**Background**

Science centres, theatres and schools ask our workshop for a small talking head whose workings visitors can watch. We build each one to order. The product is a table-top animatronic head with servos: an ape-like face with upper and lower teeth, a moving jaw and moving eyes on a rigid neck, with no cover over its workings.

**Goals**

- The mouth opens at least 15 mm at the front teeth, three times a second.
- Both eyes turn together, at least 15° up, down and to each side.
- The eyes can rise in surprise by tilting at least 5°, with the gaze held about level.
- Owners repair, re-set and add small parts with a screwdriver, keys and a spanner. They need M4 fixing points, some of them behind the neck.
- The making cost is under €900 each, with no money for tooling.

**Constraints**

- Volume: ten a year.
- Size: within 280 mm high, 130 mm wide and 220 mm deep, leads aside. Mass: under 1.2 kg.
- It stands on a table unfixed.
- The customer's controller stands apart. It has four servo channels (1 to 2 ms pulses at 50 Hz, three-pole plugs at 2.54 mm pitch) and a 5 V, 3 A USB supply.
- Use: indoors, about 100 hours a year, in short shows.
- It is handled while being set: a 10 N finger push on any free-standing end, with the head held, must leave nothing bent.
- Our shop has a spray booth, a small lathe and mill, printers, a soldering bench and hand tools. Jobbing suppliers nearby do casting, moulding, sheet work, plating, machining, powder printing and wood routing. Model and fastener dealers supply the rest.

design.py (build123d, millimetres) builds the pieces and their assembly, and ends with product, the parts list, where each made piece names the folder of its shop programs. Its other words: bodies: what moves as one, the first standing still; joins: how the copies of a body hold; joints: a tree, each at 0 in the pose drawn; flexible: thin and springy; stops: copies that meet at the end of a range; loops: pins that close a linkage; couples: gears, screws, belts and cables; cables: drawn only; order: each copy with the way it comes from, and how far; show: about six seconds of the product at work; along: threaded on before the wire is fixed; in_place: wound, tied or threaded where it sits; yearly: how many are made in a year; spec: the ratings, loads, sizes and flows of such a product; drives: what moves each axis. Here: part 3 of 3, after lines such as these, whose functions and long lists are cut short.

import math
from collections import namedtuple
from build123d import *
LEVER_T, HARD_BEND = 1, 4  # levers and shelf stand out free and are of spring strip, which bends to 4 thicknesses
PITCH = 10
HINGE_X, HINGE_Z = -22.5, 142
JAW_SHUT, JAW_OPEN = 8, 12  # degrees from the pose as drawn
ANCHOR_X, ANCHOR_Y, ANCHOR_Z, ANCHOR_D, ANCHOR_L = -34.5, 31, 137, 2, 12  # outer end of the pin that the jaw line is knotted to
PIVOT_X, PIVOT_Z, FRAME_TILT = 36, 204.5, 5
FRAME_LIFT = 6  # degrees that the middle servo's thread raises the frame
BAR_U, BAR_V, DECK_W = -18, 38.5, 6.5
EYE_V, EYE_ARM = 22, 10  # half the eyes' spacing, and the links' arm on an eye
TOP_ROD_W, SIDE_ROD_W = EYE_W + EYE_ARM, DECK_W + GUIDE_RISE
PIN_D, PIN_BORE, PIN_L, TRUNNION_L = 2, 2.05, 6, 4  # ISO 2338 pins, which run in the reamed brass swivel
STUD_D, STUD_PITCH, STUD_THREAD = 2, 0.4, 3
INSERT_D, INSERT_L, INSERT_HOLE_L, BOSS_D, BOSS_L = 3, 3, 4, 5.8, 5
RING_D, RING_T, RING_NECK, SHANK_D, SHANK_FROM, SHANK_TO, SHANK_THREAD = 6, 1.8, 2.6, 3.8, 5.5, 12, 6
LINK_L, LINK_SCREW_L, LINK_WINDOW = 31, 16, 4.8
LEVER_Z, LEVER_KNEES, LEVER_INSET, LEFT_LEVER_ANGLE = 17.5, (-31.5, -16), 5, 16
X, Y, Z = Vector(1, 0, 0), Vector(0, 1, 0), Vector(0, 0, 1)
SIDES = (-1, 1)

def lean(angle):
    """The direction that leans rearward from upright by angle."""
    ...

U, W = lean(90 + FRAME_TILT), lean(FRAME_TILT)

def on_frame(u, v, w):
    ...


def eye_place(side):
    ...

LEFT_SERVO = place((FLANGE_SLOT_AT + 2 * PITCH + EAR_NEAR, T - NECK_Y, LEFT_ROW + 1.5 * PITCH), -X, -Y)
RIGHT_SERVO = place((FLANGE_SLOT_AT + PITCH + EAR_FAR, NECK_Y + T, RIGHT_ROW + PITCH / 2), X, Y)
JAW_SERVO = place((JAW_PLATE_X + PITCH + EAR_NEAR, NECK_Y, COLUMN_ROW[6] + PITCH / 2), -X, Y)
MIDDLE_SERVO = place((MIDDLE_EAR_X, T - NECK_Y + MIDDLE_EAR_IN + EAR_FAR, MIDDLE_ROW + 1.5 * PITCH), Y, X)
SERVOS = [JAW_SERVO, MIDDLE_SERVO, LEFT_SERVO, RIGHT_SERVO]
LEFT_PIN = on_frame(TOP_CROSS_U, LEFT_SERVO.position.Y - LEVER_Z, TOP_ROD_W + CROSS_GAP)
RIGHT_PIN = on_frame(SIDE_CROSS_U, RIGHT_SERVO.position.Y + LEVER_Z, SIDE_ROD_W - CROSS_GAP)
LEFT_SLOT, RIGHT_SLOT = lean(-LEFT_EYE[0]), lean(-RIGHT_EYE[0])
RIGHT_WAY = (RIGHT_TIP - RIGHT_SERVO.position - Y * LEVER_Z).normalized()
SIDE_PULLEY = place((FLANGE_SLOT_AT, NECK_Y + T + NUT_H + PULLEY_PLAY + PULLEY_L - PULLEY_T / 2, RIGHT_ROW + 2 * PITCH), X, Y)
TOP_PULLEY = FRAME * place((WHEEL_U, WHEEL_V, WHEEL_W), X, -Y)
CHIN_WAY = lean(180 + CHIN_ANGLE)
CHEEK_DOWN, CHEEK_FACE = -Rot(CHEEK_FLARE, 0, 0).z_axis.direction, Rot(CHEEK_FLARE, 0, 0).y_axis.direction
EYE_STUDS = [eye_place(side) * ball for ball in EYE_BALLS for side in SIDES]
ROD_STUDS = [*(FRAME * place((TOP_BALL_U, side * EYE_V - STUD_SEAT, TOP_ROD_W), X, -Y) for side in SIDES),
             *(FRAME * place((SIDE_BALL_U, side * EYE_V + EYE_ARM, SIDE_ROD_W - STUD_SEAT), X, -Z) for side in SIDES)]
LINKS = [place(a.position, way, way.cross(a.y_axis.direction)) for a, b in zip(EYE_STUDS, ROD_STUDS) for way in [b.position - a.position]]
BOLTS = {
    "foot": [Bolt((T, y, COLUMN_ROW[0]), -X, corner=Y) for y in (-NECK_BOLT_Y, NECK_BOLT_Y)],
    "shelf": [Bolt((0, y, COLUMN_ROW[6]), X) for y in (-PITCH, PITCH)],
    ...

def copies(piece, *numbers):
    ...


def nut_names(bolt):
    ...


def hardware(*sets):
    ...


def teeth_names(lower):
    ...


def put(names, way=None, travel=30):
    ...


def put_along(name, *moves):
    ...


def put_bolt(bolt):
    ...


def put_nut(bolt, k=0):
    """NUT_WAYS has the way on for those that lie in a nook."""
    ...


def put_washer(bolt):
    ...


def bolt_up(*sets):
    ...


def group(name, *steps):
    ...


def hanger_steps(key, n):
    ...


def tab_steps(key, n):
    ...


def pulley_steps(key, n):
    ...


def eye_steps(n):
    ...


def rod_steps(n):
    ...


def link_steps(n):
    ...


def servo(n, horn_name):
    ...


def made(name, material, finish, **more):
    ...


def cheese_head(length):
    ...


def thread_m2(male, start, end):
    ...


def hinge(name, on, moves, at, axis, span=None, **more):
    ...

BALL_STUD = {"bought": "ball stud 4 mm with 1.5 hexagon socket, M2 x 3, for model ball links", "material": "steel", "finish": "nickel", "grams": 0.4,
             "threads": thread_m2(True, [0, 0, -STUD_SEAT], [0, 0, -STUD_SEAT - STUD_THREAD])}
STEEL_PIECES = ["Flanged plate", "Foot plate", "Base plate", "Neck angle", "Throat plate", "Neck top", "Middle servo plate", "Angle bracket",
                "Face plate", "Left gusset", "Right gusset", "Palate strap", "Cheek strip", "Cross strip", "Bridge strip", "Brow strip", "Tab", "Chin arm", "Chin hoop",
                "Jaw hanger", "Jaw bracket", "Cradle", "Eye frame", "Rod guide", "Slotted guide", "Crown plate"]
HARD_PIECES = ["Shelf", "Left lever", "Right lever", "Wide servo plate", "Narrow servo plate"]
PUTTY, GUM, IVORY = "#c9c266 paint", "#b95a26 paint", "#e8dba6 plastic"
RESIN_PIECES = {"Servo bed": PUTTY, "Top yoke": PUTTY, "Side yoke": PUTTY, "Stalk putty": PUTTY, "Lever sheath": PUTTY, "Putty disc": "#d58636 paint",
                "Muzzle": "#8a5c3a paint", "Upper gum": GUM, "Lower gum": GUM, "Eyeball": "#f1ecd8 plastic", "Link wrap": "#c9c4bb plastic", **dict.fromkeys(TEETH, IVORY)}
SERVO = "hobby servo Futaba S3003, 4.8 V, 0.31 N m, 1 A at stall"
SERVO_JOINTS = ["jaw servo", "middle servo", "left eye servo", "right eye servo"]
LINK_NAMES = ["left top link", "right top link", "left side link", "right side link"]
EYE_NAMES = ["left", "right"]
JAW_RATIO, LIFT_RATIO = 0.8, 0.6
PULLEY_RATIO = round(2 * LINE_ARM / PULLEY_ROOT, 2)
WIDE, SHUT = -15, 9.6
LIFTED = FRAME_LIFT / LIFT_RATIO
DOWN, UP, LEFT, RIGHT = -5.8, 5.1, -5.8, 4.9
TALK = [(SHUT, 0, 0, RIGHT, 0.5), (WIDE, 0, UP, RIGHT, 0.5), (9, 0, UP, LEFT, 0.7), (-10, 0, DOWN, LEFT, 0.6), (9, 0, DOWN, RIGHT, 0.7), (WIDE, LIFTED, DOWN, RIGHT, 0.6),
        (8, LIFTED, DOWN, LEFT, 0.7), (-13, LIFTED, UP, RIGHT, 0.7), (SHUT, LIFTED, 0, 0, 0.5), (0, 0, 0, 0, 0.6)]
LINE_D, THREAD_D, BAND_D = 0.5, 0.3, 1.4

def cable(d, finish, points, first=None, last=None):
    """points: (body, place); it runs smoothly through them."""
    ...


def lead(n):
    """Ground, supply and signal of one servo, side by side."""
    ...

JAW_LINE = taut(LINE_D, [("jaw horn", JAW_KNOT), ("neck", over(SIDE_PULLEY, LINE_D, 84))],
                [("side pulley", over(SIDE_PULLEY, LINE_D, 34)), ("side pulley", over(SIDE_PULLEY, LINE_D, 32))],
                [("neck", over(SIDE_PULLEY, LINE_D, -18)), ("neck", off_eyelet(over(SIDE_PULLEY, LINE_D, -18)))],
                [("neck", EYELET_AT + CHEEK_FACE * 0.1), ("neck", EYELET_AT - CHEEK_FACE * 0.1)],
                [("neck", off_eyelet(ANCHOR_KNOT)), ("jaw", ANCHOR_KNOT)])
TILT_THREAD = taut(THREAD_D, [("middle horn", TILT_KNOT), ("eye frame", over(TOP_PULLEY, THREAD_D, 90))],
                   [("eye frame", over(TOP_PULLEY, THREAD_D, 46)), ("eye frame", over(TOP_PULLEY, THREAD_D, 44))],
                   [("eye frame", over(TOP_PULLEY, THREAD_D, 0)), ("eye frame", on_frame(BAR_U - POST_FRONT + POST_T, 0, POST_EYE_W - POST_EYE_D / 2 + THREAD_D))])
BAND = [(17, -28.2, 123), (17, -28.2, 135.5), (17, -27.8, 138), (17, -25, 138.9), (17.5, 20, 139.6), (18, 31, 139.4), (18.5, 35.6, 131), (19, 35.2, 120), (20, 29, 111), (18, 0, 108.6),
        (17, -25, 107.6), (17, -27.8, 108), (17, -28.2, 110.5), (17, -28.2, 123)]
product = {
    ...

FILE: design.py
    "pieces": {
        **{k: v for name in STEEL_PIECES for k, v in made(name, "steel DC01", "nickel").items()},
        **{k: v for name in HARD_PIECES for k, v in made(name, "spring steel", "nickel").items()},
        **{k: v for name, finish in RESIN_PIECES.items() for k, v in made(name, "resin", finish).items()},
        **made("Stalk", "PA12", "black plastic"),
        **made("Swivel", "brass C360", "brass"),
        **made("Eye back", "PA12", PUTTY),
        **made("Pulley", "brass C360", "brass"),
        **made("Eye rod", "stainless steel 303", "stainless steel"),
        **made("Cross rod", "stainless steel 303", "stainless steel"),
        **made("Crown post", "stainless steel 304", "stainless steel"),
        "Servo case": {"bought": SERVO, "material": "ABS", "finish": "black plastic", "grams": 35},
        "Servo output": {"bought": SERVO, "material": "PA6", "finish": "white plastic", "grams": 1},
        "Arm horn": {"bought": SERVO, "material": "PA6", "finish": "black plastic", "grams": 1},
        "Cross horn": {"bought": SERVO, "material": "PA6", "finish": "black plastic", "grams": 1},
        "Servo plug": {"bought": "servo plug, 3 sockets at 2.54 mm, keyed, 3 A", "material": "PA6", "finish": "black plastic", "grams": 0.6},
        "Lead tie": {"bought": "cable tie 2.5 wide, blue nylon, cut short", "flexible": True, "material": "PA6", "finish": "#23308c plastic", "grams": 0.2},
        "Iris": {"bought": "glass eye cabochon 18 mm, dark grey", "material": "glass", "finish": "#504e48 plastic", "grams": 1},
        "Line swivel": {"bought": "fishing swivel, size 6", "material": "brass", "finish": "nickel", "grams": 0.6},
        "Line eyelet": {"bought": "thread guide eyelet, polished alumina, bore 1.2, 4.2 x 2.5, rim 6", "material": "ceramic", "finish": "white plastic", "grams": 0.1},
        "Rod stud": BALL_STUD,
        "Eye stud": BALL_STUD,
        "Ball link": {"bought": "model ball link, nylon, snaps on a 4 mm ball, M2", "flexible": True, "material": "PA6", "finish": "grey plastic", "grams": 0.1,
                      "threads": thread_m2(False, [SHANK_TO, 0, 0], [SHANK_TO - SHANK_THREAD, 0, 0])},
        "Link screw": {"bought": f"ROD M{STUD_D}x{LINK_SCREW_L}"},
        "Insert": {"bought": f"INSERT M{STUD_D}x{INSERT_L}"},
        "Trunnion pin": {"bought": f"ISO2338 {PIN_D}x{TRUNNION_L}"},
        "Spacer": {"bought": "spacer sleeve 4.3 x 7 x 8, steel", "material": "steel", "finish": "nickel"},
        "Swivel pin": {"bought": f"ISO2338 {PIN_D}x{PIN_L}"},
        "Anchor pin": {"bought": f"ISO2338 {ANCHOR_D}x{ANCHOR_L}"},
        "Short bolt": cheese_head(6),
        "Middle bolt": cheese_head(8),
        "Long bolt": cheese_head(16),
        "Hex bolt": {"bought": "ISO4017 M4x6"},
        "Nut": {"bought": "ISO4032 M4"},
        "Washer": {"bought": "ISO7089 M4"},
    },
    "bodies": {
        "neck": ["Flanged plate-1"],
        "jaw horn": ["Servo output-1", "Cross horn-1"],
        "middle horn": ["Servo output-2", "Arm horn-1"],
        "left lever": ["Servo output-3", "Cross horn-2", "Putty disc-1", "Left lever-1"],
        "right lever": ["Servo output-4", "Arm horn-2", "Lever sheath-1", "Right lever-1"],
        "side pulley": ["Pulley-1"],
        "jaw": ["Jaw bracket-1", "Lower gum-1", "Tab-3", "Anchor pin-1", "Line swivel-1", *teeth_names(True), *hardware("jaw tab")],
        "eye frame": ["Eye frame-1", "Crown post-1", "Crown plate-1", *copies("Rod guide", 1, 2), *copies("Slotted guide", 1, 2), *copies("Angle bracket", 6, 7),
                      *copies("Stalk putty", 1, 2), *copies("Stalk", 1, 2), *copies("Swivel pin", 1, 2), *hardware("deck", "post", "top pulley", "left guide", "right guide", "crown")],
        "top pulley": ["Pulley-2"],
        "top rods": ["Cross rod-1", *copies("Eye rod", 1, 2), *copies("Top yoke", 1, 2), *copies("Rod stud", 1, 2)],
        "side rods": ["Cross rod-2", *copies("Eye rod", 3, 4), *copies("Side yoke", 1, 2), *copies("Rod stud", 3, 4)],
        **{f"{eye} swivel": [f"Swivel-{n}"] for n, eye in enumerate(EYE_NAMES, 1)},
        **{f"{eye} eye": [f"Eyeball-{n}", f"Eye back-{n}", f"Iris-{n}", *copies("Eye stud", n, n + 2), *copies("Insert", n, n + 2), *copies("Trunnion pin", 2 * n - 1, 2 * n)]
           for n, eye in enumerate(EYE_NAMES, 1)},
        **{link: [f"Link wrap-{n}", f"Link screw-{n}", *copies("Ball link", 2 * n - 1, 2 * n)] for n, link in enumerate(LINK_NAMES, 1)},
    },
    "joins": [[a, b, "glue"] for a, b in [
        *((name, "Upper gum-1") for name in teeth_names(False)), *((name, "Lower gum-1") for name in teeth_names(True)),
        ("Upper gum-1", "Palate strap-1"), ("Lower gum-1", "Jaw bracket-1"), ("Anchor pin-1", "Lower gum-1"), ("Line swivel-1", "Anchor pin-1"), ("Line eyelet-1", "Cheek strip-2"),
        ("Muzzle-1", "Left gusset-1"), ("Muzzle-1", "Right gusset-1"), ("Muzzle-1", "Bridge strip-1"),
        ("Base plate-1", "Foot plate-1"), ("Base plate-1", "Foot plate-2"),
        ("Putty disc-1", "Cross horn-2"), ("Left lever-1", "Putty disc-1"), ("Lever sheath-1", "Arm horn-2"), ("Right lever-1", "Lever sheath-1"),
        *(pair for n in (1, 2) for pair in [
            (f"Top yoke-{n}", f"Eye rod-{n}"), (f"Top yoke-{n}", "Cross rod-1"), (f"Side yoke-{n}", f"Eye rod-{n + 2}"), (f"Side yoke-{n}", "Cross rod-2"),
            (f"Stalk putty-{n}", f"Angle bracket-{n + 5}"), (f"Stalk-{n}", f"Stalk putty-{n}"), (f"Iris-{n}", f"Eyeball-{n}"), (f"Eyeball-{n}", f"Eye back-{n}")])]]
    + [[a, b, "press"] for n in (1, 2) for a, b in [
        (f"Swivel pin-{n}", f"Stalk-{n}"), *((name, f"Eye back-{n}") for name in copies("Trunnion pin", 2 * n - 1, 2 * n) + copies("Insert", n, n + 2))]],
    "joints": [
        hinge("jaw servo", "neck", "jaw horn", JAW_SERVO.position, -Y, [WIDE, SHUT]),
        # The pulley itself turns all round; its range is what the line takes it through
        hinge("side pulley", "neck", "side pulley", SIDE_PULLEY.position, Y, [WIDE * PULLEY_RATIO, SHUT * PULLEY_RATIO]),
        # The line shuts the jaw, and the servo's limit halts it just before the teeth meet. Its weight opens it, as far as the spurs of its bracket.
        hinge("jaw", "neck", "jaw", (HINGE_X, 0, HINGE_Z), Y, [-JAW_OPEN, JAW_SHUT]),
        hinge("middle servo", "neck", "middle horn", MIDDLE_SERVO.position, X, [0, LIFTED]),
        hinge("frame tilt", "neck", "eye frame", (PIVOT_X, 0, PIVOT_Z), Y, [0, FRAME_LIFT]),
        # The thread ends on the frame that carries this pulley, so it hardly turns.
        hinge("top pulley", "eye frame", "top pulley", TOP_PULLEY.position, Y),
        # The eye servos' limits hold together and at any lift of the frame. Alone they turn the eyes 21 degrees up and down and 23 aside;
        # in the corners of the gaze the eyes reach 28 degrees and the ball links 33.
        hinge("left eye servo", "neck", "left lever", LEFT_SERVO.position, Y, [DOWN, UP]),
        hinge("right eye servo", "neck", "right lever", RIGHT_SERVO.position, Y, [LEFT, RIGHT]),
        {"name": "top rods", "type": "slide", "on": "eye frame", "moves": "top rods", "at": on_frame(BAR_U, -EYE_V, TOP_ROD_W), "axis": U, "range": [-5.2, 3.6]},
        {"name": "side rods", "type": "slide", "on": "eye frame", "moves": "side rods", "at": on_frame(BAR_U + PITCH, EYE_V + EYE_ARM, SIDE_ROD_W), "axis": U, "range": [-4.8, 3.7]},
        *(hinge(f"{eye} eye up", "eye frame", f"{eye} swivel", eye_place(side).position, Y, [-30, 30]) for side, eye in zip(SIDES, EYE_NAMES)),
        *(hinge(f"{eye} eye aside", f"{eye} swivel", f"{eye} eye", eye_place(side).position, W, [-30, 30]) for side, eye in zip(SIDES, EYE_NAMES)),
        *({"name": link, "type": "ball", "on": "top rods" if "top" in link else "side rods", "moves": link, "at": stud.position, "axis": at.x_axis.direction, "range": [-15, 15]}
          for link, stud, at in zip(LINK_NAMES, ROD_STUDS, LINKS)),
    ],
    "stops": [{"joint": "frame tilt", "at": 0, "between": ["Eye frame-1", "Neck top-1"]}, {"joint": "jaw", "at": -JAW_OPEN, "between": ["Jaw bracket-1", "Face plate-1"]}],
    "loops": [
        {"between": ["left lever", "top rods"], "type": "slot", "at": LEFT_PIN + Y * (LEVER_INSET - LEVER_T / 2), "axis": Y, "along": LEFT_SLOT},
        {"between": ["right lever", "side rods"], "type": "slot", "at": RIGHT_PIN + Y * (LEVER_T / 2), "axis": Y, "along": RIGHT_SLOT},
        *({"between": [link, link.split()[0] + " eye"], "type": "ball", "at": stud.position, "axis": U} for link, stud in zip(LINK_NAMES, EYE_STUDS)),
    ],
    "couples": [
        {"follows": "jaw", "drive": "jaw servo", "ratio": JAW_RATIO, "cable": True},
        {"follows": "side pulley", "drive": "jaw servo", "ratio": PULLEY_RATIO, "cable": True},
        {"follows": "frame tilt", "drive": "middle servo", "ratio": LIFT_RATIO, "cable": True},
    ],
    # Peak is the servo's stall torque at 4.8 V; rated is taken as a third of it.
    "drives": [{"joint": joint, "by": [f"Servo case-{n}", f"Servo output-{n}"], "rated": 0.1, "peak": 0.31, "speed": 260, "brake": False} for n, joint in enumerate(SERVO_JOINTS, 1)],
    # One rail: 5 V from the USB supply of the controller. Both stand apart and are left out, so the circuit ends at the four plugs, which lie unplugged.
    # The supply must give 3 A: a servo takes about 0.25 A running and 1 A stalled. A plain 0.5 A port is too weak for all four at once.
    # Each servo has its own driver and potentiometer inside. Its lead carries ground (black), 5 V (red) and the 50 Hz pulse (white)
    # to a keyed 3 A plug: 1 jaw, 2 frame tilt, 3 eyes up and down, 4 eyes aside. There is no brake, outside sensor or stop button.
    "cables": [*(wire for n in range(len(SERVOS)) for wire in lead(n)), JAW_LINE, TILT_THREAD,
               cable(BAND_D, "yellow rubber", [("neck", p) for p in BAND])],

    # The rod guides, the levers' slots, the eyes' pins and all pivot bolts get PTFE grease, after the bonding.
    # Hinge, pivot and pulley bolts and the rods' ball studs go in with medium threadlocker. The servos are centred before their horns go on,
    # and the yokes are bonded with the rods in their guides and the eyes looking ahead, which takes up the tolerances.
    # The plugs come on the leads. The middle servo's passes through the right neck angle's slot, and its lead is laid into the notch of the bed.
    # A hole through the putty reaches the horn's screw; horn and screw are one piece here
    "order": [
        put("Foot plate-1"), put("Flanged plate-1", X), *bolt_up("foot"),
        group("rear foot", put("Foot plate-2"), put("Shelf-1", Z), *bolt_up("rear foot")), put("@rear foot", X),
        group("jaw drive", put("Narrow servo plate-1"), put(servo(1, "Cross horn-1"), X, 20), *bolt_up("jaw servo")), put("@jaw drive", X), *bolt_up("jaw plate", "shelf"),
        group("left drive", put("Wide servo plate-1"), put(servo(3, "Cross horn-2"), X, 20), *bolt_up("left servo")),
        group("right drive", put("Narrow servo plate-2"), put(servo(4, "Arm horn-2"), Y, 40), *bolt_up("right servo")),
        group("left neck", put("Neck angle-1"), put("@left drive", X), put("Middle servo plate-1", Y), *bolt_up("left plate", "middle plate"),
              *map(put_bolt, BOLTS["middle servo"]), put(servo(2, "Arm horn-1"), X, 45), *map(put_nut, BOLTS["middle servo"])),
        group("right neck", put("Neck angle-2"), put("@right drive", X), *bolt_up("right plate"),
              pulley_steps("side pulley", 1), put("@side pulley", Y), put_nut(BOLTS["side pulley"][0], 1)),
        put("@right neck", Z), *bolt_up("right angle"), put("Throat plate-1", -X), *bolt_up("right throat"),
        put("@left neck", X, 45), *bolt_up("left angle", "left throat"), put("Servo bed-1", Y), *bolt_up("bed"),
        group("top", put("Neck top-1"), put("Cradle-1", Z), *bolt_up("cradle")),
        put("@top", Z), put(copies("Angle bracket", 1, 2), -X), *bolt_up("neck top"),
        group("jaw", put("Jaw bracket-1"), put("Tab-3", X), *bolt_up("jaw tab"), put("Lower gum-1", -X), put(teeth_names(True), lean(-JAW_SHUT), 15), put("Anchor pin-1", Y, 15), put("Line swivel-1", Y, 5),
              hanger_steps("left hinge", 1), put("@left hinge", -Y), hanger_steps("right hinge", 2), put("@right hinge", Y)),
        group("upper denture", put("Upper gum-1"), put(teeth_names(False), -Z, 15)),
        *(group(f"{side} cheek", put(f"{side} gusset-1"), put(f"Cheek strip-{n}", -bolt.way), put_bolt(bolt), put_nut(bolt))
          for n, (side, bolt) in enumerate(zip(("Left", "Right"), BOLTS["cheeks"]), 1)),
        group("bridge", put("Cross strip-1"), put("Bridge strip-1", Z), put("Angle bracket-3", Z), *bolt_up("bridge")),
        group("face", put("Face plate-1"), put("@Left cheek", -Y), put("@Right cheek", Y), *bolt_up("gussets"), put("Palate strap-1", -Z, 45), *bolt_up("strap"),
              put("@bridge", Z), *bolt_up("cross strip"), put("@upper denture", -Z, 40), put("@jaw", -Z, 45), *bolt_up("left hanger", "right hanger"),
              put("Line eyelet-1", CHEEK_FACE, 5)),
        put("@face", -X, 40), *bolt_up("face"),
        group("chin", put("Chin hoop-1"), put("Chin arm-1", -Y), put("Chin arm-2", Y), *bolt_up("hoop")),
        put("@chin", CHIN_WAY, 60), *bolt_up("chin"),
        put("Spacer-1", Y, 45), *bolt_up("bridge end"),
        put("Angle bracket-5", Z), *bolt_up("brow stay"),
        group("brow", put("Angle bracket-4"), put("Brow strip-1", X), *bolt_up("brow")),
        put("@brow", Z), *bolt_up("brow foot", "brow end"),
        put("Muzzle-1", -X, 40), *tab_steps("left tab", 1), *tab_steps("right tab", 2),
        group("crown", put("Crown plate-1"), *bolt_up("left guide", "right guide"), put(["Rod guide-1", "Slotted guide-1"], -W),
              put_nut(BOLTS["left guide"][0], 1), put_nut(BOLTS["right guide"][0], 1)),
        group("eyes", put("Eye frame-1"), pulley_steps("top pulley", 2), put_along("@top pulley", -Y * 5.4, W * 30), put_nut(BOLTS["top pulley"][0], 1),
              put(["Rod guide-2", "Slotted guide-2"], W), put(copies("Angle bracket", 6, 7), W), *bolt_up("deck"), put("Crown post-1", W), *bolt_up("post"),
              put("@crown", W), *bolt_up("crown"),
              *(step for n in range(1, 5) for step in rod_steps(n)),
              put(copies("Top yoke", 1, 2), U, 50), put("Cross rod-1", -Y, 80), put(copies("Side yoke", 1, 2), U, 40), put("Cross rod-2", Y, 80),
              *eye_steps(1), *eye_steps(2),
              *(step for n in range(1, 5) for step in link_steps(n))),
        put("@eyes", Z, 60),
        *(step for bolt in BOLTS["pivot"] for step in (put(nut_names(bolt), X, 15), put_washer(bolt), put_bolt(bolt))),
        group("left arm", put("Putty disc-1"), put("Left lever-1", lean(LEFT_LEVER_ANGLE), 20)), put("@left arm", -Y),
        group("right arm", put("Lever sheath-1"), put("Right lever-1", RIGHT_WAY, 40)), put("@right arm", Y),
        put("Base plate-1", -Z), put(copies("Servo plug", 1, 2, 3, 4), Z), {"put": ["Lead tie-1"], "in_place": "tied"},
    ],
    "show": [{"move": dict(zip(SERVO_JOINTS, pose)), "seconds": seconds} for *pose, seconds in TALK],
    "spec": {"grams": 1160, "volts": 5},
}
